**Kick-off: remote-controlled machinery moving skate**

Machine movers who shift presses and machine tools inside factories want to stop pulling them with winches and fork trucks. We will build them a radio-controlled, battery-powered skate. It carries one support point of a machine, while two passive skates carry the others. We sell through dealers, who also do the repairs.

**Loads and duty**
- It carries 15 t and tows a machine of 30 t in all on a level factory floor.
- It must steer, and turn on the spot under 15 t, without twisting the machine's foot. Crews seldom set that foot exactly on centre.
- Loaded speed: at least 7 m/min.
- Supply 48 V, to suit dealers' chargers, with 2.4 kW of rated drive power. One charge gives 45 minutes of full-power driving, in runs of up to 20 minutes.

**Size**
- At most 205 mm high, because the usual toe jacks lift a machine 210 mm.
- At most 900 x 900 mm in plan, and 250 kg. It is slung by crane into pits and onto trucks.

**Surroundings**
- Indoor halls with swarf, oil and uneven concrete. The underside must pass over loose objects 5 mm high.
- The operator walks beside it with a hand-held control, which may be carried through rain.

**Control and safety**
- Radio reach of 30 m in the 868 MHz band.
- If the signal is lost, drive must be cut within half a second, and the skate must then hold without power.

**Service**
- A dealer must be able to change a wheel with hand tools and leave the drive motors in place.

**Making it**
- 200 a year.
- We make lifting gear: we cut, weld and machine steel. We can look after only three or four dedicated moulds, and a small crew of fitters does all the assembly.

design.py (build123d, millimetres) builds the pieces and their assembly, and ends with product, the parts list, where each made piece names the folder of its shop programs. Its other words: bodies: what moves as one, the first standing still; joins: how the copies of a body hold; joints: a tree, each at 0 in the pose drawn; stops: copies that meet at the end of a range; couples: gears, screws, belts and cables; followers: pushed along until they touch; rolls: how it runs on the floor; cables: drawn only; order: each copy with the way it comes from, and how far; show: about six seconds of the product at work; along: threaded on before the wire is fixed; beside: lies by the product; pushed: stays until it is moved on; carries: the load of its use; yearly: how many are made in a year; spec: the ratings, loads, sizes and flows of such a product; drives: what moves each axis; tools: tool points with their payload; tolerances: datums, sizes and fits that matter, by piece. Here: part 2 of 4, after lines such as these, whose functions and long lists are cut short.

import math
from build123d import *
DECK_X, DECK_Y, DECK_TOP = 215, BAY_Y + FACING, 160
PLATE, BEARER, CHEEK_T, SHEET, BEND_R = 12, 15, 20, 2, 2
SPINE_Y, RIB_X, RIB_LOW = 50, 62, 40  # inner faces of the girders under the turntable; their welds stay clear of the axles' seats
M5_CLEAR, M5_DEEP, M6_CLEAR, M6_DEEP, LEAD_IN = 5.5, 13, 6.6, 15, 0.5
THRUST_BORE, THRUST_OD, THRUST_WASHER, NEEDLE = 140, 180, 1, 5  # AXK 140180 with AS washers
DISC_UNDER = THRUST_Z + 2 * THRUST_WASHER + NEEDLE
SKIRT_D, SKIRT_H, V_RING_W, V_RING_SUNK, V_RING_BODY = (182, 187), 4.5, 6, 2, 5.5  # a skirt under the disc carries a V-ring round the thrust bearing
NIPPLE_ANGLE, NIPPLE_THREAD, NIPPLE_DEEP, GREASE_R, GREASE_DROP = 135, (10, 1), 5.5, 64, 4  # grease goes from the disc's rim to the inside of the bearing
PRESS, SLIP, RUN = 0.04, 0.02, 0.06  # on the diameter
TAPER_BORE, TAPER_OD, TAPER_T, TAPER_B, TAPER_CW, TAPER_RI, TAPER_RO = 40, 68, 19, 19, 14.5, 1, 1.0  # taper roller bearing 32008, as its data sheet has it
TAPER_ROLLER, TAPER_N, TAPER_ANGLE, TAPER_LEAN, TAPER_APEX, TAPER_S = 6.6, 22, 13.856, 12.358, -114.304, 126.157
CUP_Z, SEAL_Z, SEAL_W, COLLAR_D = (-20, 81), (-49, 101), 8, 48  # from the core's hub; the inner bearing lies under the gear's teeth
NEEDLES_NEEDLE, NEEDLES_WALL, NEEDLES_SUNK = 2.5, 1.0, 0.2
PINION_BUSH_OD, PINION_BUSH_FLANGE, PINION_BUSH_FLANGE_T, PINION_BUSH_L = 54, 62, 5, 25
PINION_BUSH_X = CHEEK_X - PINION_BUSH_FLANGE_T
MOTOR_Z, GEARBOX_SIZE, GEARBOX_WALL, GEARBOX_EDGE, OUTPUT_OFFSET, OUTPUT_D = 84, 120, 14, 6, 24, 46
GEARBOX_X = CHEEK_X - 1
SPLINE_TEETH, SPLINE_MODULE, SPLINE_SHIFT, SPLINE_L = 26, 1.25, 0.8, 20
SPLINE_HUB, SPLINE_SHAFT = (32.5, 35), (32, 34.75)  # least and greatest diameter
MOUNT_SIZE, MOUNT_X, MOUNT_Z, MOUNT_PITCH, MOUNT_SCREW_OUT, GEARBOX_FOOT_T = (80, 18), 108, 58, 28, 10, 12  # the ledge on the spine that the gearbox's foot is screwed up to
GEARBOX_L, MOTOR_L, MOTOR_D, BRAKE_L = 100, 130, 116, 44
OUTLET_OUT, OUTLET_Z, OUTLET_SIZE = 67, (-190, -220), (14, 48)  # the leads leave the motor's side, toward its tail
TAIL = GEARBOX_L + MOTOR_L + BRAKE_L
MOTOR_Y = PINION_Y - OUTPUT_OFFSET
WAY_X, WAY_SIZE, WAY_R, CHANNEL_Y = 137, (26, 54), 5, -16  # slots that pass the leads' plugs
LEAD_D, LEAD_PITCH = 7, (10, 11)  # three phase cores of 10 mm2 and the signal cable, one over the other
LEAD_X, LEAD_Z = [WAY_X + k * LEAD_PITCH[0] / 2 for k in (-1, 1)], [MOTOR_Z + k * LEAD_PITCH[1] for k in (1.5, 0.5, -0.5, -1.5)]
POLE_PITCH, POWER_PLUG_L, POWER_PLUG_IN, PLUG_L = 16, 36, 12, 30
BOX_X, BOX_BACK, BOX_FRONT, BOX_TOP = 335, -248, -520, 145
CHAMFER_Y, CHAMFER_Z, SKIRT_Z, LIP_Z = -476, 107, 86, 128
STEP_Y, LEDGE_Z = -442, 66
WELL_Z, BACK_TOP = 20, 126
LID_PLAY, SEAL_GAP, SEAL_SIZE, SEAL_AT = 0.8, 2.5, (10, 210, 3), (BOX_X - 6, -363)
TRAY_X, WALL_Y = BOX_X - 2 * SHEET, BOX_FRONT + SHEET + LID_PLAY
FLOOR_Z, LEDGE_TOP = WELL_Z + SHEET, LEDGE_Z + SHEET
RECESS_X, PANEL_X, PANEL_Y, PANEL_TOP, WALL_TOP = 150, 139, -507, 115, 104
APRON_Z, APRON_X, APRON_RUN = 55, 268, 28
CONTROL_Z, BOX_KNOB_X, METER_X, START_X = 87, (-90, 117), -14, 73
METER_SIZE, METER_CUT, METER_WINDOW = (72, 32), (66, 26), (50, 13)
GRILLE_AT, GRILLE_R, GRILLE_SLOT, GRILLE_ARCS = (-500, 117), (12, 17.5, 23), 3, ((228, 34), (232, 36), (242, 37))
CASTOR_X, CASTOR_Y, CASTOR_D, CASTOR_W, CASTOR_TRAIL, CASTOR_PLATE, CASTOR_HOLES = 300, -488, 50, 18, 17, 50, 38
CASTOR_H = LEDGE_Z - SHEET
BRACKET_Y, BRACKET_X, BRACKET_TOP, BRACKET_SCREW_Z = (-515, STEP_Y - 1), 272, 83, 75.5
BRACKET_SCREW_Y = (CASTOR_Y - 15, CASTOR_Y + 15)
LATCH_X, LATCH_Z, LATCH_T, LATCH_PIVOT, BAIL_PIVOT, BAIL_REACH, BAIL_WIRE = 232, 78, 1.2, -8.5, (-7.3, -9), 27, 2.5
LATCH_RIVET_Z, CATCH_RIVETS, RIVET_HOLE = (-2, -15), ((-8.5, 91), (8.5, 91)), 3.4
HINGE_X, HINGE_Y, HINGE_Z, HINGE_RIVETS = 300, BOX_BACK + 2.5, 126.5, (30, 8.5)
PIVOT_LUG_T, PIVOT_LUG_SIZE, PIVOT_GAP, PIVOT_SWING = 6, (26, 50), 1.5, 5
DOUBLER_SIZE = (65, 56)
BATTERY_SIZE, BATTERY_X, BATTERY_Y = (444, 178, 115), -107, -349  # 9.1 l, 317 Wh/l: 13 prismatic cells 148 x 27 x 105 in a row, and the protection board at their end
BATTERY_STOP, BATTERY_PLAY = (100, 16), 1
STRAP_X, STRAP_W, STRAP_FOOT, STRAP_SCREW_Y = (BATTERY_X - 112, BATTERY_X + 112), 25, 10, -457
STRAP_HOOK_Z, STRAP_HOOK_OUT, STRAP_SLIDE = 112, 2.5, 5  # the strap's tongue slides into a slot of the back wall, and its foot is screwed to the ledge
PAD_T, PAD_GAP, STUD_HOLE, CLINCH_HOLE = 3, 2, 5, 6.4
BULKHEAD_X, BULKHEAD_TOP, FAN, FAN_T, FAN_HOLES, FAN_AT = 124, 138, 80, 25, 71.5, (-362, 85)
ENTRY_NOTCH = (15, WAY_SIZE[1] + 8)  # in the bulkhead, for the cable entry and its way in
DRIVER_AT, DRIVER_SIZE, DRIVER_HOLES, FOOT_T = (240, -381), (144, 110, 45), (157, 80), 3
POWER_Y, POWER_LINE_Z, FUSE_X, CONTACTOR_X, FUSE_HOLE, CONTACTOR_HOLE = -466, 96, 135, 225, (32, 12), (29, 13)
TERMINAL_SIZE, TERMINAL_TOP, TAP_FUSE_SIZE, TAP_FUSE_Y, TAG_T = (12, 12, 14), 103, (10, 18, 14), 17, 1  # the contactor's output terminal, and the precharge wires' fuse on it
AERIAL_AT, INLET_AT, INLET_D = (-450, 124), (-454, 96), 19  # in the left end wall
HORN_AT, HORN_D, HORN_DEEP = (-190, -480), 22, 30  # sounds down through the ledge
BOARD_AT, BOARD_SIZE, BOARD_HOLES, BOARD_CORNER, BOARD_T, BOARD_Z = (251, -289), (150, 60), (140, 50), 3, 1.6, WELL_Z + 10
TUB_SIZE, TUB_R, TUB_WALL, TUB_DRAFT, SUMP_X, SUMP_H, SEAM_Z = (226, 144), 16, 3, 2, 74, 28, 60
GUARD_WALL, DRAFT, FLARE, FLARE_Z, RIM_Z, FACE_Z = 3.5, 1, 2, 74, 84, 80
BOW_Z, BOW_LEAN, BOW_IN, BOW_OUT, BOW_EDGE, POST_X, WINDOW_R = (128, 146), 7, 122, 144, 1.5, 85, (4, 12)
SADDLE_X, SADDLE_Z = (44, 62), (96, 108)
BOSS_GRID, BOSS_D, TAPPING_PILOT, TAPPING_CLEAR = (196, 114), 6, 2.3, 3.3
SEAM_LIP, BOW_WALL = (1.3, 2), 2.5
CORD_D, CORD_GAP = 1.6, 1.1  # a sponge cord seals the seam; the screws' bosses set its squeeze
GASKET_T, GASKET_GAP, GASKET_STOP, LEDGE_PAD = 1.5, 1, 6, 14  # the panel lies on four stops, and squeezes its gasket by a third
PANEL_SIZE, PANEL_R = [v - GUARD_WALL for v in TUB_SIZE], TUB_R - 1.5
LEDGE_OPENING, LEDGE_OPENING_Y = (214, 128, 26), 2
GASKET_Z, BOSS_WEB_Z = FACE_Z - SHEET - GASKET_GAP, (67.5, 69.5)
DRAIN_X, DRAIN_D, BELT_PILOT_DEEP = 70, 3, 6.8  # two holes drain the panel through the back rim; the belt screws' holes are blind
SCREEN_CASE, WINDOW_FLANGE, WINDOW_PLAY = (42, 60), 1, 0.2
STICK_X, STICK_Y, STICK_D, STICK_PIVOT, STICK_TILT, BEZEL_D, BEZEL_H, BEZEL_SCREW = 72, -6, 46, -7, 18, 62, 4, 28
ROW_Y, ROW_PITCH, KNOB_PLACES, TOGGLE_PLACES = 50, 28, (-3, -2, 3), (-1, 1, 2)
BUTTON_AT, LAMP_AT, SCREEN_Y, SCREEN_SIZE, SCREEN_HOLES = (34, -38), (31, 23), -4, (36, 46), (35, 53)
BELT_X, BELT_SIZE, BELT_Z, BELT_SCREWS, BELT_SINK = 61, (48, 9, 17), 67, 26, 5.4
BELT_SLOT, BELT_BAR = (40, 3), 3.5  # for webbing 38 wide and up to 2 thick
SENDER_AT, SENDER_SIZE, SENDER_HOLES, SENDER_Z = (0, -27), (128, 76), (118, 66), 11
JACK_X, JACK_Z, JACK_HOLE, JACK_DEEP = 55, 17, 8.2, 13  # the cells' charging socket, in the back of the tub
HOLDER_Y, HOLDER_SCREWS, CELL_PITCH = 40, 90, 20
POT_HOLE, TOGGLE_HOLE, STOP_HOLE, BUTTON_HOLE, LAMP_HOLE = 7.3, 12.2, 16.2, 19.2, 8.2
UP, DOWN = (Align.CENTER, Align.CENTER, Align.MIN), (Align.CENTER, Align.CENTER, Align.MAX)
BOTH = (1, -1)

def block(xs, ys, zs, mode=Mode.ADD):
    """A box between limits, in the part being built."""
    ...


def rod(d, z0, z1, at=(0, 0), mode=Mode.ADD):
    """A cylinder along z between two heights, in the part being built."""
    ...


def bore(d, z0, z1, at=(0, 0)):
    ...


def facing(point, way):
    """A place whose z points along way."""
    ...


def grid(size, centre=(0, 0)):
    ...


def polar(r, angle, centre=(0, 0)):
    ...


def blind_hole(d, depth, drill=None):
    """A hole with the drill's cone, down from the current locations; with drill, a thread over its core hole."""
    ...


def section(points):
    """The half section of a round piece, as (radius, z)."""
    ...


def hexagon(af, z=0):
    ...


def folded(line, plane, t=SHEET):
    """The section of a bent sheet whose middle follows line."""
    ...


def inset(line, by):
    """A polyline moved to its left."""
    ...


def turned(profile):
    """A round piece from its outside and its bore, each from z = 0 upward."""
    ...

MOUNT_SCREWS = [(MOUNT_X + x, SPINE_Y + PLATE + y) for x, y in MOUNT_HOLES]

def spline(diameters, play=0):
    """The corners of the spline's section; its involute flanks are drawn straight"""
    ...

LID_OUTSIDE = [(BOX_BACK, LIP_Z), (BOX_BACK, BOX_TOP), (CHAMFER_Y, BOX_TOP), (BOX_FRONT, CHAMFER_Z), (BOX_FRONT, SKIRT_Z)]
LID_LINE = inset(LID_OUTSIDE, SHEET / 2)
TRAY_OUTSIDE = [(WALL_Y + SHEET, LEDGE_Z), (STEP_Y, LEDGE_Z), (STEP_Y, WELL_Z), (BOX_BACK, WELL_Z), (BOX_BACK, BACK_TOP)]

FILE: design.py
TRAY_LINE = inset(TRAY_OUTSIDE, SHEET / 2)
WALL_OUTSIDE = [(-TRAY_X, WALL_Y), (-RECESS_X, WALL_Y), (-PANEL_X, PANEL_Y), (PANEL_X, PANEL_Y), (RECESS_X, WALL_Y), (TRAY_X, WALL_Y)]
WALL_LINE = inset(WALL_OUTSIDE, SHEET / 2)
BRACKET_LINE = inset([(BRACKET_X, CASTOR_H), (BOX_X, CASTOR_H), (BOX_X, BRACKET_TOP)], SHEET / 2)
STRAP_FRONT, STRAP_BACK, STRAP_TOP = BATTERY_Y - BATTERY_SIZE[1] / 2 - BATTERY_PLAY, BOX_BACK - 2 * SHEET - BEND_R - 0.5, FLOOR_Z + BATTERY_SIZE[2] + PAD_GAP
STRAP_LINE = inset([(STRAP_SCREW_Y - STRAP_FOOT, LEDGE_TOP), (STRAP_FRONT, LEDGE_TOP), (STRAP_FRONT, STRAP_TOP), (STRAP_BACK, STRAP_TOP), (STRAP_BACK, STRAP_HOOK_Z), (BOX_BACK + STRAP_HOOK_OUT, STRAP_HOOK_Z)], SHEET / 2)

CASTOR_SCREWS = [at for side in BOTH for at in grid((CASTOR_HOLES, CASTOR_HOLES), (side * CASTOR_X, CASTOR_Y))]
STRAP_SCREWS = [(x, STRAP_SCREW_Y) for x in STRAP_X]
DRIVER_STUDS = grid(DRIVER_HOLES, DRIVER_AT)
LEDGE_STUDS = [(x + side * dx, POWER_Y + side * dy) for x, (dx, dy) in ((FUSE_X, FUSE_HOLE), (CONTACTOR_X, CONTACTOR_HOLE)) for side in BOTH]
BOARD_SCREWS = grid(BOARD_HOLES, BOARD_AT)
FAN_SCREWS = grid((FAN_HOLES, FAN_HOLES), FAN_AT)
HINGE_RIVET_X = [side * HINGE_X + k * HINGE_RIVETS[0] / 2 for side in BOTH for k in BOTH]
LATCH_RIVETS = [(side * LATCH_X, LATCH_Z + dz) for side in BOTH for dz in LATCH_RIVET_Z]
LID_RIVETS = [(side * LATCH_X + dx, z) for side in BOTH for dx, z in CATCH_RIVETS]


def wall_holes(d, y, places):
    """Holes along y through the sheet that has a face at y."""
    with Locations(*[facing((x, y, z), (0, 1, 0)) for x, z in places]):
        Cylinder(d / 2, 2 * SHEET, mode=Mode.SUBTRACT)


def make_lid():
    slope = math.degrees(math.atan2(BOX_TOP - CHAMFER_Z, CHAMFER_Y - BOX_FRONT))
    cut = (PANEL_Y - 1 - BOX_FRONT) / math.cos(math.radians(slope))
    with BuildPart() as lid:
        extrude(folded(LID_LINE, Plane.YZ), BOX_X, both=True)
        block((-RECESS_X, RECESS_X), (BOX_FRONT, BOX_FRONT + 2 * SHEET), (SKIRT_Z, CHAMFER_Z), Mode.SUBTRACT)
        with BuildSketch(Plane((0, BOX_FRONT, CHAMFER_Z), (1, 0, 0), Vector(0, 0, 1).rotate(Axis.X, slope))):  # the notch over the control panel
            Polygon((-RECESS_X, -3), (RECESS_X, -3), (RECESS_X, 3), (PANEL_X, cut), (-PANEL_X, cut), (-RECESS_X, 3), align=None)
        extrude(amount=2 * SHEET, both=True, mode=Mode.SUBTRACT)
        wall_holes(RIVET_HOLE, BOX_FRONT, LID_RIVETS)
        wall_holes(RIVET_HOLE, BOX_BACK, [(x, HINGE_Z + HINGE_RIVETS[1]) for x in HINGE_RIVET_X])
    return lid.part


def make_tray():
    with BuildPart() as tray:
        extrude(folded(TRAY_LINE, Plane.YZ), TRAY_X, both=True)
        with BuildSketch(Plane.XY.offset(LEDGE_Z)):  # the ledge follows the recessed panel
            Polygon(*inset(WALL_OUTSIDE, SHEET + 0.5)[2:4][::-1], (-RECESS_X - 3, WALL_Y + SHEET), (RECESS_X + 3, WALL_Y + SHEET), align=None)
        extrude(amount=SHEET, both=True, mode=Mode.SUBTRACT)
        for at in CASTOR_SCREWS:
            bore(M5_CLEAR, LEDGE_Z, LEDGE_TOP, at)
        for at in LEDGE_STUDS + DRIVER_STUDS:  # clinch studs and nuts, so that all that is inside is changed from above
            bore(STUD_HOLE, WELL_Z, LEDGE_TOP, at)
        for at in STRAP_SCREWS:
            bore(CLINCH_HOLE, LEDGE_Z, LEDGE_TOP, at)
        for at in BOARD_SCREWS:
            bore(4.2, WELL_Z, FLOOR_Z, at)
        bore(HORN_D + 0.3, LEDGE_Z, LEDGE_TOP, HORN_AT)
        with BuildSketch(Plane.XZ.offset(-BOX_BACK)):
            with Locations((WAY_X, MOTOR_Z)):
                RectangleRounded(*WAY_SIZE, WAY_R)
            with Locations(*[(x, STRAP_HOOK_Z + SHEET) for x in STRAP_X]):
                Rectangle(STRAP_W + 1, 2 * SHEET, align=(Align.CENTER, Align.MAX))
        extrude(amount=SHEET, mode=Mode.SUBTRACT)
        wall_holes(RIVET_HOLE, BOX_BACK, [(x, HINGE_Z - HINGE_RIVETS[1]) for x in HINGE_RIVET_X])
    return tray.part


def make_front_wall():
    notch = [(LATCH_X + 13, WALL_TOP), (LATCH_X + 13, SKIRT_Z + 2), (LATCH_X - 13, SKIRT_Z + 2), (LATCH_X - 13, WALL_TOP)]  # room for the lid's rivets
    half = [(APRON_X, APRON_Z), (APRON_X + APRON_RUN, LEDGE_Z), (TRAY_X, LEDGE_Z), (TRAY_X, WALL_TOP), *notch, (PANEL_X - 4, WALL_TOP), (PANEL_X - 4, PANEL_TOP)]
    with BuildPart() as wall:
        extrude(folded(WALL_LINE, Plane.XY.offset(APRON_Z)), PANEL_TOP - APRON_Z, dir=(0, 0, 1))
        with BuildSketch(Plane.XZ.offset(-PANEL_Y)):
            Polygon(*half, *[(-x, z) for x, z in half[::-1]], align=None)
            with Locations((METER_X, CONTROL_Z)):
                Rectangle(*METER_CUT, mode=Mode.SUBTRACT)
        extrude(amount=20, both=True, mode=Mode.INTERSECT)
        wall_holes(POT_HOLE, PANEL_Y, [(x, CONTROL_Z) for x in BOX_KNOB_X])
        wall_holes(BUTTON_HOLE, PANEL_Y, [(START_X, CONTROL_Z)])
        wall_holes(RIVET_HOLE, WALL_Y, LATCH_RIVETS)
    return wall.part


def end_wall_with(holes):
    """Flat: x is the skate's y. The lid's seal rests on its upper edge."""
    _, back, ridge, nose, _ = inset(LID_OUTSIDE, SHEET + LID_PLAY)
    top = BOX_TOP - SHEET - SEAL_GAP
    shoulder = ridge[0] - (ridge[1] - top) * (CHAMFER_Y - BOX_FRONT) / (BOX_TOP - CHAMFER_Z)
    with BuildPart() as wall:
        with BuildSketch() as outline:
            Polygon((WALL_Y, LEDGE_TOP), (STEP_Y, LEDGE_TOP), (STEP_Y, WELL_Z), (BOX_BACK, WELL_Z), (BOX_BACK, BACK_TOP), (back[0], BACK_TOP), (back[0], top), (shoulder, top), nose, align=None)
            fillet(outline.vertices().group_by(Axis.Y)[0], BEND_R + SHEET)
            fillet(outline.vertices().group_by(Axis.Y)[-1] + outline.vertices().group_by(Axis.X)[0].sort_by(Axis.Y)[-1:], BEND_R + 1)
            for r, (start, end) in zip(GRILLE_R, GRILLE_ARCS):
                SlotArc(Edge.make_circle(r, Plane((*GRILLE_AT, 0)), start - 360, end), GRILLE_SLOT, mode=Mode.SUBTRACT)
            with Locations(*[(y, BRACKET_SCREW_Z) for y in BRACKET_SCREW_Y]):
                Circle(M5_CLEAR / 2, mode=Mode.SUBTRACT)
        extrude(amount=SHEET / 2, both=True)
        for d, at in holes:
            bore(d, -SHEET, SHEET, at)
    return wall.part


def make_end_wall():
    return end_wall_with([])


def make_inlet_wall():  # the left end, with the aerial in free air and the charger's inlet where a load doesn't cover it
    return end_wall_with([(TOGGLE_HOLE, AERIAL_AT), (INLET_D + 0.3, INLET_AT)])


def make_battery_stop():  # the pack lies between it and the left end wall
    with BuildPart() as stop:
        Box(*BATTERY_STOP, PIVOT_LUG_T, align=UP)
    return stop.part


def make_bulkhead():  # carries the fan; the battery's cables pass in front of it
    front, back, notch = STEP_Y + SHEET, BOX_BACK - SHEET, FAN_AT[0] - FAN / 2 - 8
    with BuildPart() as bulkhead:
        with BuildSketch() as outline:
            Polygon((front, FLOOR_Z), (back, FLOOR_Z), (back, BACK_TOP), (back - 12, BULKHEAD_TOP), (notch, BULKHEAD_TOP), (notch, LEDGE_TOP), (front, LEDGE_TOP), align=None)
            chamfer(outline.vertices().group_by(Axis.Y)[0], 4)
            with Locations((back, MOTOR_Z)):
                Rectangle(2 * ENTRY_NOTCH[0], ENTRY_NOTCH[1], mode=Mode.SUBTRACT)
            with Locations(FAN_AT):
                Circle(FAN / 2 - 2, mode=Mode.SUBTRACT)
            with Locations(*FAN_SCREWS):
                Circle(2.25, mode=Mode.SUBTRACT)
        extrude(amount=SHEET)
    return bulkhead.part


def make_doubler():  # behind the hinge's lugs, it passes the box's weight to the end wall when the skate is lifted
    with BuildPart() as doubler:
        Box(*DOUBLER_SIZE, PIVOT_LUG_T, align=UP)
    return doubler.part


def make_castor_bracket():
    """The right one; its strip runs along the end wall for the whole depth of the ledge."""
    with BuildPart() as bracket:
        extrude(folded(BRACKET_LINE, Plane.XZ.offset(-BRACKET_Y[0])), BRACKET_Y[1] - BRACKET_Y[0], dir=(0, 1, 0))
        for at in grid((CASTOR_HOLES, CASTOR_HOLES), (CASTOR_X, CASTOR_Y)):
            bore(M5_CLEAR, CASTOR_H, LEDGE_Z, at)
        with Locations(*[facing((BOX_X, y, BRACKET_SCREW_Z), (1, 0, 0)) for y in BRACKET_SCREW_Y]):
            Hole(M5_CLEAR / 2, SHEET)
    return bracket.part


def make_left_castor_bracket():
    with BuildPart() as bracket:
        mirror(make_castor_bracket(), Plane.YZ)
    return bracket.part


def make_battery_strap():
    with BuildPart() as strap:
        extrude(folded(STRAP_LINE, Plane.YZ), STRAP_W / 2, both=True)
        bore(M5_CLEAR, LEDGE_TOP, LEDGE_TOP + SHEET, (0, STRAP_SCREW_Y))
    return strap.part


def bare_board(size, holes):
    with BuildPart() as board:
        with BuildSketch():
            RectangleRounded(*size, BOARD_CORNER)
            with Locations(*grid(holes)):
                Circle(1.6, mode=Mode.SUBTRACT)
        extrude(amount=BOARD_T)
    return board.part


def make_control_board():
    return bare_board(BOARD_SIZE, BOARD_HOLES)


# ---------------------------------------------------------------- console

def make_transmitter_board():
    return bare_board(SENDER_SIZE, SENDER_HOLES)


def tapered(size, r, z0, z1, angle):
    """A rounded block that has size at z0 and narrows by angle toward z1."""
    with BuildPart() as solid:
        with BuildSketch(Plane.XY.offset(z0)):
            RectangleRounded(*size, r)
        extrude(amount=abs(z1 - z0), dir=(0, 0, z1 - z0), taper=angle)
    return solid.part


def flared(out0, z0, out1, z1):
    """The console's outline, grown by out0 at z0 and by out1 at z1."""
    return tapered([v + 2 * out0 for v in TUB_SIZE], TUB_R + out0, z0, z1, math.degrees(math.atan2(out0 - out1, abs(z1 - z0))))


def post(d, z0, z1, at, mode=Mode.ADD):
    """A drafted pin that is d across at its free end z1, in the part being built."""
    with Locations(facing((*at, z0), (0, 0, z1 - z0))):
        Cone(d / 2 + drawn(z1 - z0), d / 2, abs(z1 - z0), align=UP, mode=mode)


def drawn(height):
    return abs(height) * math.tan(math.radians(DRAFT))


def tub_body(less):
    """The tub's outside, or with less its room."""
    with BuildPart() as body:
        add(tapered([v - 2 * less for v in TUB_SIZE], TUB_R - less, SEAM_Z, SUMP_H + less, TUB_DRAFT))
        fillet(body.edges().group_by(Axis.Z)[0], 4 - less)
        add(tapered((2 * (SUMP_X - less), TUB_SIZE[1] - 2 * less), 7 - less, SEAM_Z, less, TUB_DRAFT))
        fillet(body.edges().group_by(Axis.Z)[0], 4 - less)
    return body.part


JACK = Pos(JACK_X, TUB_SIZE[1] / 2 - (SEAM_Z - JACK_Z) * math.tan(math.radians(TUB_DRAFT)), JACK_Z) * Rot(-90 - TUB_DRAFT, 0, 0)


def make_console_tub(drilled=True):
    with BuildPart() as tub:
        add(tub_body(0))
        add(flared(1, SEAM_Z - CORD_GAP, 1, SEAM_Z), mode=Mode.SUBTRACT)
        add(flared(SEAM_LIP[0] - TUB_WALL, SEAM_Z - CORD_GAP, SEAM_LIP[0] - TUB_WALL, SEAM_Z + SEAM_LIP[1]))  # locates the guard
        add(flared(-TUB_WALL, SEAM_Z, -TUB_WALL, SEAM_Z + SEAM_LIP[1]), mode=Mode.SUBTRACT)
        add(tub_body(TUB_WALL), mode=Mode.SUBTRACT)
        for at in grid(BOSS_GRID):  # the screws go in from below, with silicone under their heads
            post(10.5, SUMP_H, SEAM_Z, at)
            post(6.5, SUMP_H, SEAM_Z - TUB_WALL, at, Mode.SUBTRACT)
            bore(TAPPING_CLEAR, SUMP_H, SEAM_Z, at)
        for at in grid(SENDER_HOLES, SENDER_AT) + [(side * HOLDER_SCREWS / 2, HOLDER_Y) for side in BOTH]:
            post(BOSS_D, TUB_WALL, SENDER_Z, at)
            bore(TAPPING_PILOT, TUB_WALL - 1, SENDER_Z, at)
        if drilled:
            with Locations(JACK):
                Cylinder(JACK_HOLE / 2, 3 * TUB_WALL, mode=Mode.SUBTRACT)
    return tub.part

RIM_OUT = drawn(FLARE_Z - SEAM_Z) + FLARE + drawn(RIM_Z - FLARE_Z - FLARE)
BOW_X, BOW_Y = TUB_SIZE[0] / 2 - TUB_R, TUB_SIZE[1] / 2 + RIM_OUT + BOW_LEAN  # where the bows begin to curve; their half width
BELT_HOLES = [side * BELT_X + k * BELT_SCREWS / 2 for side in BOTH for k in BOTH]


def bow_block(x, y, angle=-DRAFT, top=BOW_Z[1]):
    return tapered((2 * x, 2 * y), x - BOW_X, BOW_Z[0], top, angle)


def guard_body():
    """The guard's outside: a band, a lip, and a funnel that carries the bows clear of the band."""
    low = drawn(FLARE_Z - SEAM_Z)
    steps = [(0, SEAM_Z), (low, FLARE_Z), (low + FLARE, FLARE_Z + FLARE), (RIM_OUT, RIM_Z), (RIM_OUT + BOW_LEAN, BOW_Z[0])]
    with BuildPart() as body:
        add([flared(*below, *above) for below, above in zip(steps, steps[1:])])
        add(bow_block(BOW_OUT, BOW_Y))
    return body.part


def guard_room():
    """The room above the panel."""
    rim, ledge = RIM_OUT - GUARD_WALL, GASKET_Z
    with BuildPart() as room:
        add([flared(rim - drawn(RIM_Z - ledge), ledge, rim, RIM_Z), flared(rim, RIM_Z, rim + BOW_LEAN, BOW_Z[0]), bow_block(BOW_IN, BOW_Y - GUARD_WALL)])
    return room.part


def ledge_opening():
    with BuildSketch() as opening:
        with Locations((0, LEDGE_OPENING_Y)):
            RectangleRounded(*LEDGE_OPENING)
        with Locations(*grid(BOSS_GRID)):
            Circle(LEDGE_PAD / 2, mode=Mode.SUBTRACT)
    return opening.sketch


DRAINS = [(side * DRAIN_X, TUB_SIZE[1] / 2 + RIM_OUT, FACE_Z + 1) for side in BOTH]


def make_console_guard(drilled=True):
    grip, (low, top), under = (BOW_OUT + BOW_IN) / 2, BOW_Z, GASKET_Z - TUB_WALL
    with BuildPart() as hollow:  # the bows are cored from below
        add(tapered((2 * (BOW_OUT - BOW_WALL), 2 * (BOW_Y - BOW_WALL)), BOW_OUT - BOW_WALL - BOW_X, low, top - TUB_WALL, DRAFT))
        add(bow_block(BOW_IN + BOW_WALL, BOW_Y - GUARD_WALL + BOW_WALL, -2 * DRAFT), mode=Mode.SUBTRACT)
        block((-BOW_X - 21, BOW_X + 21), (-BOW_Y, BOW_Y), BOW_Z, Mode.SUBTRACT)
    with BuildPart() as guard:
        add(guard_body())
        add(guard_room(), mode=Mode.SUBTRACT)
        fillet(guard.edges().group_by(Axis.Z)[-1], BOW_EDGE)
        for way, saddle in zip(BOTH, SADDLE_Z):
            with BuildSketch(Plane.XZ) as dip:
                half = [(SADDLE_X[0], saddle), (SADDLE_X[1], top + 0.5), (BOW_X, top + 0.5), (BOW_X, top + 10)]
                Polygon(*half, *[(-x, z) for x, z in half[::-1]], align=None)
                fillet(dip.vertices().group_by(Axis.Y)[0], 16)
                fillet(dip.vertices().filter_by(lambda v: abs(abs(v.X) - SADDLE_X[1]) < 0.01), 26)
            extrude(amount=2 * BOW_Y, dir=(0, -way, 0), mode=Mode.SUBTRACT)
        with BuildSketch(Plane.XZ) as windows:
            with Locations(*[(side * (POST_X + 50), (RIM_Z + low) / 2) for side in BOTH]):
                Rectangle(100, low - RIM_Z)
            fillet(windows.vertices().group_by(Axis.Y)[0], WINDOW_R[0])
            fillet(windows.vertices().group_by(Axis.Y)[-1], WINDOW_R[1])
        extrude(amount=2 * BOW_Y, both=True, mode=Mode.SUBTRACT)
        add(hollow.part, mode=Mode.SUBTRACT)
        add(flared(-TUB_WALL, SEAM_Z, -TUB_WALL - drawn(under - SEAM_Z), under), mode=Mode.SUBTRACT)
        add(flared(SEAM_LIP[0] + 0.2 - TUB_WALL, SEAM_Z, SEAM_LIP[0] + 0.2 - TUB_WALL, SEAM_Z + SEAM_LIP[1] + 0.3), mode=Mode.SUBTRACT)
        extrude(ledge_opening().moved(Pos(0, 0, under)), TUB_WALL, mode=Mode.SUBTRACT)  # leaves a ledge under the panel
        for at in grid(BOSS_GRID):  # each screw's hole is blind
            post(GASKET_STOP, GASKET_Z, FACE_Z - SHEET, at)
            post(BOSS_D, under, SEAM_Z, at)
            bore(TAPPING_PILOT, SEAM_Z, BOSS_WEB_Z[0], at)
            bore(TAPPING_PILOT, BOSS_WEB_Z[1], FACE_Z, at)
        with BuildSketch(Plane.XY.offset(under)):  # ribs for the belt screws
            with Locations(*[(x, 5.2 - TUB_SIZE[1] / 2) for x in BELT_HOLES]):
                SlotOverall(9, BOSS_D - 0.8, rotation=90)
        extrude(amount=SEAM_Z + SEAM_LIP[1] + 0.5 - under, taper=DRAFT)
        if drilled:
            with Locations(*[Location((x, -TUB_SIZE[1] / 2 - drawn(BELT_Z - SEAM_Z), BELT_Z), (90 + DRAFT, 0, 0)) for x in BELT_HOLES]):
                blind_hole(TAPPING_PILOT, BELT_PILOT_DEEP)
            with Locations(*[facing(at, (0, 1, 0)) for at in DRAINS]):
                Hole(DRAIN_D / 2, 2 * GUARD_WALL)
        with Locations(*[Location((side * grip, y, low - 9), (0, 90, 0)) for side in BOTH for y in (-27, -9, 9, 27)]):  # finger hollows
            Cylinder(12, 30, mode=Mode.SUBTRACT)
        with Locations(*[(side * grip + dx, 0, top) for side in BOTH for dx in (-4.5, 0, 4.5)]):  # thumb grooves
            Box(1.2, 60, 1.2, mode=Mode.SUBTRACT)
    return guard.part


STICKS = [(-STICK_X, STICK_Y), (STICK_X, STICK_Y)]
KNOBS = [(k * ROW_PITCH, ROW_Y) for k in KNOB_PLACES]
TOGGLES = [(k * ROW_PITCH, ROW_Y) for k in TOGGLE_PLACES]
BUTTONS = [(-BUTTON_AT[0], BUTTON_AT[1]), BUTTON_AT]
LAMPS = [(-LAMP_AT[0], LAMP_AT[1]), LAMP_AT]
SCREEN_SCREWS = grid(SCREEN_HOLES, (0, SCREEN_Y))
BEZEL_SCREWS = [polar(BEZEL_SCREW, angle, STICKS[0]) for angle in (45, 225)]


def make_console_panel():
    holes = [(STICKS, STICK_D + 0.4), (KNOBS, POT_HOLE), (TOGGLES, TOGGLE_HOLE), ([(0, ROW_Y)], STOP_HOLE), (BUTTONS, BUTTON_HOLE), (LAMPS, LAMP_HOLE), (grid(BOSS_GRID), TAPPING_CLEAR), (SCREEN_SCREWS, 2.4), (BEZEL_SCREWS, 2)]
    with BuildPart() as panel:
        with BuildSketch():
            RectangleRounded(*PANEL_SIZE, PANEL_R)
            with Locations((0, SCREEN_Y)):
                Rectangle(*SCREEN_SIZE, mode=Mode.SUBTRACT)
            for places, d in holes:
                with Locations(*places):
                    Circle(d / 2, mode=Mode.SUBTRACT)
        extrude(amount=SHEET)
    return panel.part


def make_panel_gasket():
    with BuildPart() as gasket:
        with BuildSketch():
            RectangleRounded(*PANEL_SIZE, PANEL_R)
            add(ledge_opening(), mode=Mode.SUBTRACT)
            with Locations(*grid(BOSS_GRID)):
                Circle(GASKET_STOP / 2 + 0.25, mode=Mode.SUBTRACT)
        extrude(amount=GASKET_T)
    return gasket.part


def make_seam_cord():
    """It lies round the tub's lip, with its middle on z = 0."""
    out = SEAM_LIP[0] - TUB_WALL + CORD_D / 2
    with BuildSketch() as line:
        RectangleRounded(*[v + 2 * out for v in TUB_SIZE], TUB_R + out)
    path = line.wire()
    with BuildPart() as cord:
        with BuildSketch(Plane(path @ 0, z_dir=path % 0)):
            Circle(CORD_D / 2)
        sweep(path=path)
    return cord.part


def make_screen_window():
    """It stands flush in the panel's cut-out; its flange is bonded under the panel with silicone, which also seals the screws of screen and bezel."""
    with BuildPart() as window:
        Box(*SCREEN_CASE, WINDOW_FLANGE, align=DOWN)
        Box(*[v - 2 * WINDOW_PLAY for v in SCREEN_SIZE], SHEET, align=UP)
        for at in grid(SCREEN_HOLES):
            bore(2.4, -WINDOW_FLANGE, 0, at)
    return window.part


def make_stick_bezel():
    with BuildPart() as bezel:
        rod(BEZEL_D, 0, BEZEL_H)
        bore(STICK_D + 1, 0, BEZEL_H)
        fillet(bezel.edges().group_by(Axis.Z)[-1], 0.8)
        bore(STICK_D + 4.6, 0, 1.8)
        for x, y in BEZEL_SCREWS:
            bore(2.4, 0, BEZEL_H, (x - STICKS[0][0], y - STICKS[0][1]))
    return bezel.part


def make_belt_bracket():
    """Its back lies on y = 0; the waist belt runs through the slot in its top, and up between its bar and the guard's lip."""
    wide, deep, high = BELT_SIZE
    with BuildPart() as bracket:
        block((-wide / 2 + 3, wide / 2 - 3), (0, BELT_BAR - deep), (-5, 4))
        block((-wide / 2, wide / 2), (BELT_BAR - deep, -deep), (-5, high - 5))
        fillet(bracket.edges().filter_by(Axis.Y).filter_by(lambda e: abs(e.center().X) > wide / 2 - 1), 3)
        with Locations(Location((0, -deep, high - 7), (0, 90, 0))):
            Cylinder(2, wide - 4)
        block((-BELT_SLOT[0] / 2, BELT_SLOT[0] / 2), (0, -2 * deep), (4, 4 + BELT_SLOT[1]), Mode.SUBTRACT)
        with Locations(*[facing((k * BELT_SCREWS / 2, -deep, 0), (0, -1, 0)) for k in BOTH]):
            CounterBoreHole(TAPPING_CLEAR / 2, 3, BELT_SINK)
    return bracket.part


# ---------------------------------------------------------------- standard parts

CAP_HEADS = {5: (8.5, 5, 4), 6: (10, 6, 5), 8: (13, 8, 6), 12: (18, 12, 10)}  # across, high, key
ROUND_HEADS = {"ISO7380": {5: (9.5, 2.75, 3), 6: (10.5, 3.3, 4)}, "ISO7045": {2: (4, 1.6, 1.4), 3: (5.6, 2.4, 2), 4: (8, 3.1, 2.8)}, "TAPPING": {2.9: (5.5, 2.4, 2)}}


def make_cap_screw(d, length):
    across, high, key = CAP_HEADS[d]
    with BuildPart() as screw:
        revolve(section([(0, -length), (d / 2 - 0.6, -length), (d / 2, 0.6 - length), (d / 2, 0), (across / 2, 0), (across / 2, 0.9 * high), (across / 2 - 0.1 * high, high), (0, high)]), Axis.Z)
        extrude(hexagon(key, high), -0.55 * high, mode=Mode.SUBTRACT)
    return screw.part


def make_round_screw(kind, d, length):
    across, high, key = ROUND_HEADS[kind][d]
    point, nose = (0.3, 0.8 * d) if kind == "TAPPING" else (0.38 * d, 0.12 * d)
    rim = 0.15 * high if kind == "ISO7380" else 0.45 * high
    with BuildPart() as screw:
        with BuildSketch(Plane.XZ):
            with BuildLine():
                Polyline((0.6 * key + 0.1, high), (0, high), (0, -length), (point, -length), (d / 2, nose - length), (d / 2, 0), (across / 2, 0), (across / 2, rim))
                RadiusArc((across / 2, rim), (0.6 * key + 0.1, high), -across / 2)
            make_face()
        revolve(axis=Axis.Z)
        if kind == "ISO7380":
            extrude(hexagon(key, high), -0.6 * high, mode=Mode.SUBTRACT)
        else:
            with Locations((0, 0, high)):
                Box(key * 1.2, key / 4, 1.2 * high, mode=Mode.SUBTRACT)
                Box(key / 4, key * 1.2, 1.2 * high, mode=Mode.SUBTRACT)
    return screw.part


def make_nut(d, af, high, collar=0):
    c = min(0.08 * af, 0.2 * high)
    with BuildPart() as nut:
        revolve(section([(d / 2, 0), (af / 2, 0), (0.6 * af, c), (0.6 * af, high - c), (af / 2, high), (d / 2, high)]), Axis.Z)
        extrude(hexagon(af), high, mode=Mode.INTERSECT)
        if collar:
            revolve(section([(d / 2, high), (0.47 * af, high), (0.4 * af, high + collar), (d / 2, high + collar)]), Axis.Z)
    return nut.part


def make_washer(inside, outside, t):
    with BuildPart() as washer:
        rod(outside, 0, t)
        bore(inside, 0, t)
    return washer.part


def make_slotted_nut(d, outside, high, slot):
    with BuildPart() as nut:
        revolve(section([(d / 2, 0), (outside / 2, 0), (outside / 2, 0.7 * high), (outside / 2 - 0.3 * high, high), (d / 2, high)]), Axis.Z)
        with PolarLocations(outside / 2, 4, 45):
            Box(0.8 * slot, slot, 3 * high, mode=Mode.SUBTRACT)
    return nut.part


def make_stud():
    return turned(([(2.5, 0), (2.5, 14.4), (1.9, 15)], None))


def make_clinch_nut():
    return turned(([(CLINCH_HOLE / 2, -0.9), (CLINCH_HOLE / 2, 0), (4.35, 0), (4.35, 2)], [(2.5, -0.9), (2.5, 2)]))


def make_dowel(d, length):
    return turned(([(0.4 * d, 0), (d / 2, 0.1 * d), (d / 2, length - 0.1 * d), (0.4 * d, length)], None))


def make_set_screw(d, length):
    with BuildPart() as screw:
        revolve(section([(0, -length), (d / 2 - 0.6, -length), (d / 2, 0.6 - length), (d / 2, 0), (0, 0)]), Axis.Z)
        extrude(hexagon(d / 2), -0.6 * d, mode=Mode.SUBTRACT)
    return screw.part


def make_rivet():
    grip = SHEET + LATCH_T
    return turned(([(1.6, -grip - 4), (1.6, -grip - 2.4), (2.3, -grip - 1.2), (2.2, -grip), (1.6, -grip), (1.6, 0), (3.2, 0), (3.2, 0.4), (1, 1.1)], None))


def make_pivot_pin():
    grip = 3 * (PIVOT_LUG_T + PIVOT_GAP)
    return turned(([(4, -grip - 4.5), (5, -grip - 3.5), (5, -grip - 1.05), (4, -grip - 1.05), (4, -grip), (5, -grip), (5, 0), (8, 0), (8, 3), (7, 4)], None))


def make_e_clip():
    with BuildPart() as clip:
        rod(16, 0, 1)
        bore(8, 0, 1)
        block((0, 9), (-3.4, 3.4), (0, 1), Mode.SUBTRACT)
    return clip.part


# ---------------------------------------------------------------- bearings and seals

def make_taper_outer_ring():
    slope = math.tan(math.radians(TAPER_ANGLE))
    with BuildPart() as ring:
        Cylinder(TAPER_OD / 2, TAPER_CW, align=(Align.CENTER, Align.CENTER, Align.MIN))
        fillet(ring.edges().filter_by(GeomType.CIRCLE).sort_by(Axis.Z)[0], TAPER_RO)
        Cone(0.04 - TAPER_APEX * slope, 0.04 + (TAPER_CW - TAPER_APEX) * slope, TAPER_CW, align=(Align.CENTER, Align.CENTER, Align.MIN), mode=Mode.SUBTRACT)
    return ring.part


def make_taper_inner_ring():
    half = math.radians(TAPER_ANGLE - TAPER_LEAN)  # the roller's own taper
    slope = math.tan(math.radians(TAPER_LEAN) - half)
    long = 0.68 * TAPER_B
    low, high = TAPER_T - 0.87 * TAPER_B, TAPER_T - 0.19 * TAPER_B  # the raceway lies between two ribs
    r_low, r_high = (low - TAPER_APEX) * slope + 0.05, (high - TAPER_APEX) * slope + 0.05
    cage = (TAPER_BORE + TAPER_OD) / 4 + 0.2 * TAPER_ROLLER
    flare = 0.41 * TAPER_B * math.tan(math.radians(TAPER_LEAN))
    with BuildPart() as ring:
        with Locations((0, 0, (low + high) / 2)):
            Cone(cage - flare, cage + flare, 0.82 * TAPER_B)
            Cone(cage - flare - 0.12 * TAPER_ROLLER, cage + flare - 0.12 * TAPER_ROLLER, 0.82 * TAPER_B, mode=Mode.SUBTRACT)
        with Locations(*[Rot(0, 0, 360 * k / TAPER_N) * Pos(0, 0, TAPER_APEX) * Rot(0, TAPER_LEAN, 0) * Pos(0, 0, TAPER_S) for k in range(TAPER_N)]):
            Cone((TAPER_S - long / 2) * math.tan(half), (TAPER_S + long / 2) * math.tan(half), long)
        with BuildSketch(Plane.XZ):
            Polygon((TAPER_BORE / 2, TAPER_T - TAPER_B), (r_low + 0.12 * TAPER_ROLLER, TAPER_T - TAPER_B), (r_low + 0.12 * TAPER_ROLLER, low), (r_low, low), (r_high, high),
                    (r_high + 0.35 * TAPER_ROLLER, high), (r_high + 0.35 * TAPER_ROLLER, TAPER_T), (TAPER_BORE / 2, TAPER_T), align=None)
        revolve(axis=Axis.Z)
        fillet(ring.edges().filter_by(GeomType.CIRCLE).group_by(Axis.Z)[-1].sort_by(SortBy.RADIUS)[0], TAPER_RI)
    return ring.part


def make_shaft_seal():
    r, out = COLLAR_D / 2, TAPER_OD / 2
    with BuildPart() as seal:
        revolve(section([(out, 0), (out, SEAL_W), (r + 1.5, SEAL_W), (r, 2.5), (r, 2), (r + 2, 1), (r + 3, 3), (r + 3, SEAL_W - 2), (out - 2, SEAL_W - 2), (out - 2, 0)]), Axis.Z)
    return seal.part


def make_needles_cup(size, closed=False):
    """It stands on z = 0, a closed one on its floor."""
    inside, outside, long, _ = size
    with BuildPart() as cup:
        Cylinder(outside / 2, long)
        fillet(cup.edges().filter_by(GeomType.CIRCLE), 0.8 * NEEDLES_WALL)  # drawn and rolled over
        Cylinder(outside / 2 - NEEDLES_WALL, long - 2 * NEEDLES_WALL, mode=Mode.SUBTRACT)
        bore(inside + 0.4 * NEEDLES_NEEDLE, 0 if closed else -long, long)  # the lips keep the cage in
    return Pos(0, 0, long / 2) * cup.part


def make_needles(size):
    inside, _, long, count = size
    middle, room = (inside + NEEDLES_NEEDLE) / 2, long - 2 * NEEDLES_WALL
    with BuildPart() as needles:
        Cylinder(middle + 0.25 * NEEDLES_NEEDLE, room - 0.2)  # the cage
        Cylinder(middle - 0.2 * NEEDLES_NEEDLE, room, mode=Mode.SUBTRACT)
        with PolarLocations(middle, count):
            Cylinder(NEEDLES_NEEDLE / 2 - 0.01, room - 0.4 * NEEDLES_NEEDLE - 0.6)
    return Pos(0, 0, long / 2) * needles.part


def make_v_ring():
    """As stretched onto the skirt, from 171. Its back lies on z = 0; its lip is drawn 0.2 into the deck, and lets old grease out."""
    r, low = SKIRT_D[1] / 2, DECK_TOP - DISC_UNDER - V_RING_SUNK - 0.2
    with BuildPart() as ring:
        revolve(section([(r, 0), (r + 5, 0), (r + 5, -3.4), (r + 1.5, -4.5), (r + 6.5, low + 1), (r + 6, low), (r, -V_RING_BODY)]), Axis.Z)
    return ring.part


def make_grease_nipple():
    with BuildPart() as nipple:
        rod(NIPPLE_THREAD[0], -NIPPLE_DEEP, 0)
        chamfer(nipple.edges().group_by(Axis.Z)[0], 0.6)
        extrude(hexagon(11).rotate(Axis.Z, 30), 3)
        revolve(section([(0, 3), (3, 3), (2.45, 4.4), (2.45, 5.8), (3.25, 6.8), (3.25, 7.9), (1.6, 10.5), (0, 10.5)]), Axis.Z)
        bore(2, 10, 10.5)
        with Locations((0, 0, 9.6)):
            Sphere(0.9)  # the ball that closes it
        bore(2.5, -NIPPLE_DEEP, 3)
    return nipple.part


def make_thrust_cage():
    middle = (THRUST_BORE + THRUST_OD) / 4
    with BuildPart() as cage:
        rod(THRUST_OD, 1, NEEDLE - 1)
        bore(THRUST_BORE, 0, NEEDLE)
        with PolarLocations(middle, 48):
            with Locations(Location((0, 0, NEEDLE / 2), (0, 90, 0))):
                Cylinder(NEEDLE / 2, 14)
    return cage.part


# ---------------------------------------------------------------- gearmotor: z = 0 is its face, the output stands at +x

def make_gearbox_case():
    foot_top, foot_middle = MOUNT_Z - MOTOR_Z, MOUNT_X - GEARBOX_X
    with BuildPart() as case:
        with BuildSketch():
            RectangleRounded(GEARBOX_SIZE, GEARBOX_SIZE, 8)
        extrude(amount=-GEARBOX_L)
        chamfer(case.edges().group_by(Axis.Z)[-1], GEARBOX_EDGE)
        block((SPINE_Y + PLATE + 2 - MOTOR_Y, -GEARBOX_SIZE / 2), (foot_top - GEARBOX_FOOT_T, foot_top), [foot_middle + k * MOUNT_SIZE[0] / 2 for k in BOTH])
        with Locations(*[facing((y - MOTOR_Y, foot_top, x - GEARBOX_X), (0, 1, 0)) for x, y in MOUNT_SCREWS]):
            Hole(4.5, GEARBOX_FOOT_T)
        with Locations((OUTPUT_OFFSET, 0, 0)):
            CounterBoreHole((OUTPUT_D + RUN) / 2, (PINION_BUSH_FLANGE + RUN) / 2, GEARBOX_X - PINION_BUSH_X, GEARBOX_WALL)
        bore(OUTPUT_D + 2, -7.2, 0, (OUTPUT_OFFSET, 0))
        bore(104, -GEARBOX_L + 10, -GEARBOX_WALL)
        bore(14 + RUN, -GEARBOX_L, -GEARBOX_L + 10)
    return case.part


def make_gearbox_output():
    """The hollow shaft, about its own axis."""
    mouth = PINION_BUSH_X - GEARBOX_X - 1
    with BuildPart() as output:
        rod(OUTPUT_D, -34, mouth)
        rod(OUTPUT_D + 1.5, -34, -GEARBOX_WALL - 0.2)
        rod(OUTPUT_D + 1.5, mouth - 2, mouth)
        rod(32, -60, -34)
        with BuildSketch(Plane.XY.offset(mouth)):
            Polygon(*spline(SPLINE_HUB), align=None)
        extrude(amount=-SPLINE_L - 6, mode=Mode.SUBTRACT)
        with Locations((0, 0, mouth)):
            Cone(SPLINE_HUB[0] / 2 - LEAD_IN, SPLINE_HUB[1] / 2 + LEAD_IN, 2, align=DOWN, mode=Mode.SUBTRACT)
    return output.part


def make_motor_housing():
    front, back = -GEARBOX_L, -GEARBOX_L - MOTOR_L
    with BuildPart() as housing:
        rod(MOTOR_D - 8, back, front)
        rod(MOTOR_D, front - 12, front)
        rod(MOTOR_D, back, back + 12)
        with PolarLocations(MOTOR_D / 2 - 3, 24):
            with Locations((0, 0, (front + back) / 2)):
                Box(5.6, 3, MOTOR_L - 2)
        block((-OUTLET_OUT - OUTLET_SIZE[0] / 2, 0), (-OUTLET_SIZE[1] / 2, OUTLET_SIZE[1] / 2), OUTLET_Z)  # the outlet of the motor's own four leads
        bore(100, back + 10, front - 10)
        bore(14 + RUN, back, front)
    return housing.part


def make_motor_stator():
    middle = -GEARBOX_L - MOTOR_L / 2
    return turned(([(42, middle - 54), (46, middle - 50), (46, middle - 40), (50, middle - 40), (50, middle + 40), (46, middle + 40), (46, middle + 50), (42, middle + 54)], [(33, middle - 54), (29, middle - 40), (29, middle + 40), (33, middle + 54)]))


def make_motor_rotor():
    """With its pinion in the gearbox and the brake's friction disc on its tail."""
    middle, back = -GEARBOX_L - MOTOR_L / 2, -GEARBOX_L - MOTOR_L
    with BuildPart() as rotor:
        rod(14, back - 20, -35)
        rod(57, middle - 40, middle + 40)
        rod(64, back - 6.1, back - 0.1)
    return rotor.part


def make_motor_brake():
    back = -GEARBOX_L - MOTOR_L
    with BuildPart() as brake:
        rod(87, back - 36, back - 6.2)
        bore(26, back - 36, back)
        with PolarLocations(36, 3):
            with Locations((0, 0, back)):
                Cylinder(3.5, 7, align=DOWN)
    return brake.part


def socket(d, place):
    """A threaded plug socket with its keyway, on the part being built."""
    with Locations(place):
        Cylinder(d / 2, 10, align=UP)
        with Locations((0, 0, 2)):
            Cylinder(d / 2 - 2, 8, align=UP, mode=Mode.SUBTRACT)
        with Locations((d / 2 - 2, 0, 2)):
            Box(1.6, 2, 8, align=UP, mode=Mode.SUBTRACT)


def make_brake_cover():
    back = -GEARBOX_L - MOTOR_L
    with BuildPart() as cover:
        rod(MOTOR_D - 12, -TAIL, back)
        fillet(cover.edges().group_by(Axis.Z)[0], 4)
        bore(MOTOR_D - 18, -TAIL + 3, back)
    return cover.part


def make_plug(d):
    with BuildPart() as plug:
        add(turned(([(d / 2 + 3, 0), (d / 2 + 3, 14), (d / 2 + 1, 15), (d / 2 + 1, PLUG_L - 4), (d / 2 - 1, PLUG_L)], None)))
        bore(d, 0, 10.5)
        rod(d - 4.2, 2.5, 10.5)
        block((d / 2 - 2.5, d / 2 - 1.4), (-0.9, 0.9), (2.5, 10.5))
    return plug.part


def make_power_plug(grip=PRESS):
    with BuildPart() as plug:
        Box(3 * POLE_PITCH, POLE_PITCH, POWER_PLUG_L, align=UP)
        fillet(plug.edges().filter_by(Axis.Z), 2)
        Box(3 * POLE_PITCH - 4 + grip, POLE_PITCH - 4 + grip, POWER_PLUG_IN, align=DOWN)
        block((POLE_PITCH / 2 - 1, POLE_PITCH / 2 + 1), (0, POLE_PITCH / 2 - 0.5), (-POWER_PLUG_IN, 0))
    return plug.part


# ---------------------------------------------------------------- box fittings

def make_castor_plate():
    with BuildPart() as plate:
        with BuildSketch():
            RectangleRounded(CASTOR_PLATE, CASTOR_PLATE, 5)
            with Locations(*grid((CASTOR_HOLES, CASTOR_HOLES))):
                Circle(M5_CLEAR / 2, mode=Mode.SUBTRACT)
        extrude(amount=-2)
        revolve(section([(0, -2), (14, -2), (17, -5.9), (4, -5.9), (4, -11.1), (6, -11.1), (5, -12.5), (0, -12.5)]), Axis.Z)  # upper race and king pin
    return plate.part


CASTOR_AXLE = (0, CASTOR_TRAIL, CASTOR_D / 2 - CASTOR_H)


def make_castor_fork():
    inside = CASTOR_W + 3
    with BuildPart() as fork:
        with BuildSketch(Plane.YZ):
            with Locations(CASTOR_AXLE[1:]):
                Circle(7)
            with Locations((0, -12)):
                Rectangle(36, 6)
            make_hull()
        extrude(amount=inside / 2 + 2, both=True)
        block((-inside / 2, inside / 2), (-CASTOR_D, CASTOR_D), (-CASTOR_H, -11), Mode.SUBTRACT)
        revolve(section([(0, -6), (17, -6), (19, -9), (0, -9)]), Axis.Z)  # lower race
        bore(8.2, -12, 0)
        with Locations(facing(CASTOR_AXLE, (1, 0, 0))):
            Cylinder(3, inside + 4)
            with Locations((0, 0, inside / 2 + 2.5), (0, 0, -inside / 2 - 2.5)):
                Cylinder(4.5, 1.4)
    return fork.part


def make_castor_wheel():
    with BuildPart() as wheel:
        with Locations(facing(CASTOR_AXLE, (1, 0, 0))):
            Cylinder(CASTOR_D / 2, CASTOR_W)
            fillet(wheel.edges().filter_by(GeomType.CIRCLE), 3)
            with Locations((0, 0, CASTOR_W / 2), (0, 0, -CASTOR_W / 2)):
                Cylinder(CASTOR_D / 2 - 6, 3, mode=Mode.SUBTRACT)
            Cylinder(7, CASTOR_W + 2.6)
            Cylinder(3.1, 2 * CASTOR_W, mode=Mode.SUBTRACT)
    return wheel.part


def make_latch_base():
    """Its back lies on y = 0, with the lever's pivot at z = 0."""
    with BuildPart() as base:
        with BuildSketch(Plane.XZ):
            with Locations((0, -7.5)):
                RectangleRounded(28, 28, 3)
            with Locations(*[(0, z) for z in LATCH_RIVET_Z]):
                Circle(RIVET_HOLE / 2, mode=Mode.SUBTRACT)
        extrude(amount=LATCH_T)
        for side in BOTH:
            with BuildSketch(Plane.YZ.offset(side * 8.6)):
                with Locations((LATCH_PIVOT, 0)):
                    Circle(3.5)
                with Locations((LATCH_PIVOT / 2, 0)):
                    Rectangle(-LATCH_PIVOT, 7)
            extrude(amount=LATCH_T / 2, both=True)
            with Locations(facing((side * 9.6, LATCH_PIVOT, 0), (1, 0, 0))):
                Cylinder(1.5, 2.8)
    return base.part


def make_latch_lever():
    web = LATCH_PIVOT - 5.5
    with BuildPart() as lever:
        with BuildSketch(Plane.YZ) as flank:
            Polygon((web, 4), (LATCH_PIVOT + 4.5, 4), (-3, -11), (-LATCH_T, -19), (-LATCH_T, -21), (web, -21), align=None)
            fillet(flank.vertices().group_by(Axis.Y)[-1], 3)
        extrude(amount=10.7, both=True)
        block((-9.5, 9.5), (web + LATCH_T, 1), (-30, 10), Mode.SUBTRACT)
        block((-9.5, 9.5), (web, 1), (-1, 10), Mode.SUBTRACT)
        with BuildSketch(Plane.YZ):  # the finger tab
            Polygon((web, -20), (web + LATCH_T, -20), (web + 3 + LATCH_T, -25), (web + LATCH_T, -45), (web, -45), (web + 3, -25), align=None)
        extrude(amount=10.7, both=True)
        with BuildSketch(Plane.XZ):  # the slot above the tab
            with Locations((0, -22.5)):
                SlotOverall(17, 3.5)
        extrude(amount=-web, mode=Mode.SUBTRACT)
        with Locations(facing((0, LATCH_PIVOT, 0), (1, 0, 0))):
            Cylinder(1.55, 30, mode=Mode.SUBTRACT)
        with Locations(facing((0, *BAIL_PIVOT), (1, 0, 0))):
            Cylinder(BAIL_WIRE / 2 + 0.05, 30, mode=Mode.SUBTRACT)
    return lever.part


def make_latch_bail():
    y, z = BAIL_PIVOT
    with BuildPart() as bail:
        with BuildLine() as path:
            FilletPolyline((-9.3, y, z), (-13.6, y, z), (-13.6, y, z + BAIL_REACH), (13.6, y, z + BAIL_REACH), (13.6, y, z), (9.3, y, z), radius=2.2)
        with BuildSketch(Plane((-9.3, y, z), z_dir=(1, 0, 0))):
            Circle(BAIL_WIRE / 2)
        sweep(path=path.wire())
    return bail.part


def make_latch_catch():
    """In the latch's own frame; its back lies on the lid's skirt."""
    back, (y, z) = BOX_FRONT - WALL_Y, BAIL_PIVOT
    bed = z + BAIL_REACH - BAIL_WIRE / 2 - 0.15  # the lid stands where the bail draws it as the lever passes centre
    with BuildPart() as catch:
        with BuildSketch(Plane.XZ.offset(-back)):
            with Locations((0, bed + 1)):
                RectangleRounded(26, 16, 2)
            with Locations(*[(dx, top - LATCH_Z) for dx, top in CATCH_RIVETS]):
                Circle(RIVET_HOLE / 2, mode=Mode.SUBTRACT)
        extrude(amount=LATCH_T)
        with BuildSketch(Plane.YZ):
            lip = y - BAIL_WIRE / 2 - 0.5
            Polygon((back, bed), (lip, bed), (lip, bed + 2.2), (lip - 1.5, bed + 2.2), (lip - 1.5, bed - 1), (back, bed - 4), align=None)
        extrude(amount=4.5, both=True)
    return catch.part


def make_lid_seal():  # solid rubber, squeezed by a sixth: it draws each latch's bail with about 100 N, 1.2 past centre; the box is ventilated, not tight
    with BuildPart() as strip:
        Box(*SEAL_SIZE, align=DOWN)
    return strip.part


def hinge_leaf(way, knuckles):
    """One leaf of a butt hinge along x; it lies on y = -2.5 and reaches up or down."""
    with BuildPart() as leaf:
        block((-25, 25), (-2.5, -2.5 + LATCH_T), (way * 2.7, way * 14))
        for x0, x1 in knuckles:
            block((x0, x1), (-2.5, -2.5 + LATCH_T), (0, way * 3))
            with Locations(facing(((x0 + x1) / 2, 0, 0), (1, 0, 0))):
                Cylinder(2.5, x1 - x0)
        with Locations(facing((0, 0, 0), (1, 0, 0))):
            Cylinder(1.25 if way < 0 else 1.3, 50, mode=Mode.ADD if way < 0 else Mode.SUBTRACT)
        wall_holes(RIVET_HOLE, -2.5, [(k * HINGE_RIVETS[0] / 2, way * HINGE_RIVETS[1]) for k in BOTH])
    return leaf.part


def make_fixed_leaf():
    return hinge_leaf(-1, [(-25, -15), (-5, 5), (15, 25)])


def make_lid_leaf():
    return hinge_leaf(1, [(-14.9, -5.1), (5.1, 14.9)])


def grommet(long, window, slits):
    """For a cable way. Each slit runs from an opening out to the nearer side, so that it goes over leads that have their plugs on. Its flange stands on z = 0."""
    with BuildPart() as bush:
        with BuildSketch():
            RectangleRounded(*[v + 0.4 for v in WAY_SIZE], WAY_R + 0.2)
        extrude(amount=-long)
        chamfer(bush.edges().group_by(Axis.Z)[0], 1)
        with BuildSketch():
            RectangleRounded(*[v + 4 for v in WAY_SIZE], WAY_R + 2)
        extrude(amount=2)
        extrude(window, long, both=True, mode=Mode.SUBTRACT)
        for x, y in slits:
            block((x, math.copysign(WAY_SIZE[0], x)), (y - 0.2, y + 0.2), (-long, 2), Mode.SUBTRACT)
    return bush.part


def make_cable_bush():
    with BuildSketch() as window:
        RectangleRounded(WAY_SIZE[0] - 7, WAY_SIZE[1] - 10, 3)
    return grommet(PLATE, window.sketch, [(1, 0)])


def make_cable_entry():
    """It grips each lead where that leaves the box."""
    leads = [(x - WAY_X, z - MOTOR_Z) for x in LEAD_X for z in LEAD_Z]
    with BuildSketch() as holes:
        with Locations(*leads):
            Circle(LEAD_D / 2 + 0.1)
    return grommet(8, holes.sketch, leads)


INLET_DEEP = 16


def make_inlet():
    """With its screw cap on."""
    return turned(([(7, -INLET_DEEP), (7, -9), (INLET_D / 2, -9), (INLET_D / 2, 0), (11.5, 0), (11.5, 2), (11, 2), (11, 10), (10, 11)], None))


def make_horn():
    with BuildPart() as horn:
        add(turned(([(HORN_D / 2 - 1, -HORN_DEEP), (HORN_D / 2 - 1, -12), (HORN_D / 2, -12), (HORN_D / 2, 0), (15, 0), (15, 4), (13, 6)], None)))
        bore(4, 2, 6)
    return horn.part

def make_aerial():
    return turned(([(6, -8), (6, 0), (15, 0), (15, 6), (12, 10)], None))


# ---------------------------------------------------------------- electric units: each stands on z = 0

BATTERY_BLOCK = (137, 167), (-125, -BATTERY_SIZE[1] / 2), (58, 90)  # the terminal block stands out over the ledge
BATTERY_POLES = {"plus": (171, POWER_Y - BATTERY_Y, POWER_LINE_Z - FLOOR_Z), "minus": (171, -98, 75), "auxiliary": (152, -98, 90), "charge": (137, -98, INLET_AT[1] - FLOOR_Z)}


def make_battery():
    long, wide, high = BATTERY_SIZE
    with BuildPart() as pack:
        Box(long, wide, high, align=UP)
        fillet(pack.edges(), 3)
        block(*BATTERY_BLOCK)
        for pole in ("plus", "minus"):
            with Locations(facing(BATTERY_POLES[pole], (1, 0, 0))):
                Cylinder(6, 5, align=DOWN)
        for side in BOTH:  # two webbing handles, lying flat
            x = side * (long / 2 - 35)
            block((x - 12, x + 12), (-60, 60), (high, high + 4))
            block((x - 12, x + 12), (-48, 48), (high, high + 2), Mode.SUBTRACT)
    return pack.part


def make_battery_pad():
    with BuildPart() as pad:
        Box(STRAP_W, BATTERY_SIZE[1] - 10, PAD_T, align=UP)
    return pad.part


SOCKET_Y, POWER_SOCKET_X, SIGNAL_SOCKET_X, SOCKET_Z = -22, (-42, 10), (-42, 10, 40), (69, 88)  # on the back of the driver's terminal block
POWER_SOCKETS = [Plane((x, SOCKET_Y, SOCKET_Z[0]), (1, 0, 0), (0, 1, 0)).location for x in POWER_SOCKET_X]
SIGNAL_SOCKETS = [facing((x, SOCKET_Y, SOCKET_Z[1]), (0, 1, 0)) for x in SIGNAL_SOCKET_X]
DRIVER_POLES = {"minus": (-72, -46, 75), "plus": (50, -59, POWER_LINE_Z - FLOOR_Z)}


def make_driver():
    long, wide, high = DRIVER_SIZE
    with BuildPart() as driver:
        Box(DRIVER_HOLES[0] + 12, wide, FOOT_T, align=UP)
        Box(long, wide, high, align=UP)
        with Locations((0, 0, high)):
            with GridLocations(1, 9, 1, 12):
                Box(long, 2.5, 12, align=UP)
        block((-68, 68), (-wide / 2, SOCKET_Y), (high, 98))  # terminal block
        for pole, way in (("minus", (-1, 0, 0)), ("plus", (0, -1, 0))):
            with Locations(facing(DRIVER_POLES[pole], way)):
                Cylinder(6, 5, align=DOWN)
        with Locations(*POWER_SOCKETS):
            add(make_power_plug(0), mode=Mode.SUBTRACT)
        for place in SIGNAL_SOCKETS:
            socket(12, place)
        for at in grid(DRIVER_HOLES):
            bore(M5_CLEAR, 0, FOOT_T, at)
    return driver.part


def power_unit(size, hole):
    """A case on a foot plate, with a stud at each end."""
    with BuildPart() as unit:
        Box(*size, align=UP)
        fillet(unit.edges().filter_by(Axis.Z), 4)
        with BuildSketch():
            RectangleRounded(2 * hole[0] + 12, 2 * hole[1] + 12, 4)
            with Locations(hole, (-hole[0], -hole[1])):
                Circle(M5_CLEAR / 2, mode=Mode.SUBTRACT)
        extrude(amount=FOOT_T)
        with Locations(facing((0, 0, POWER_LINE_Z - LEDGE_TOP), (1, 0, 0))):
            Cylinder(5, size[0] + 8)
    return unit.part


FUSE_SIZE, CONTACTOR_SIZE = (50, 24, 36), (44, 38, 50)
TERMINAL = (CONTACTOR_SIZE[0] + TERMINAL_SIZE[0]) / 2, 0, TERMINAL_TOP - LEDGE_TOP


def make_fuse():
    return power_unit(FUSE_SIZE, FUSE_HOLE)


def make_contactor():
    with BuildPart() as contactor:
        add(power_unit(CONTACTOR_SIZE, CONTACTOR_HOLE))
        with Locations(TERMINAL):
            Box(*TERMINAL_SIZE, align=DOWN)
            Hole(2, 8)
    return contactor.part


def make_precharge_fuse():
    """Its tag is screwed straight to the terminal, so that no thin wire lies ahead of it."""
    with BuildPart() as holder:
        with Locations((0, TAP_FUSE_Y)):
            Box(*TAP_FUSE_SIZE, align=UP)
        fillet(holder.edges().filter_by(Axis.Z), 2)
        block((-4.5, 4.5), (-4.5, TAP_FUSE_Y), (0, TAG_T))
        bore(4.3, 0, TAG_T)
    return holder.part


def make_fan_frame():
    with BuildPart() as frame:
        with BuildSketch():
            RectangleRounded(FAN, FAN, 4)
            Circle(FAN / 2 - 2, mode=Mode.SUBTRACT)
            with Locations(*grid((FAN_HOLES, FAN_HOLES))):
                Circle(2.15, mode=Mode.SUBTRACT)
        extrude(amount=FAN_T)
        with PolarLocations(FAN / 4, 4, 45):
            with Locations((0, 0, FAN_T)):
                Box(FAN / 2, 3, 2.5, align=DOWN)
        rod(32, FAN_T - 2.5, FAN_T)
        rod(3, 6, FAN_T)
    return frame.part
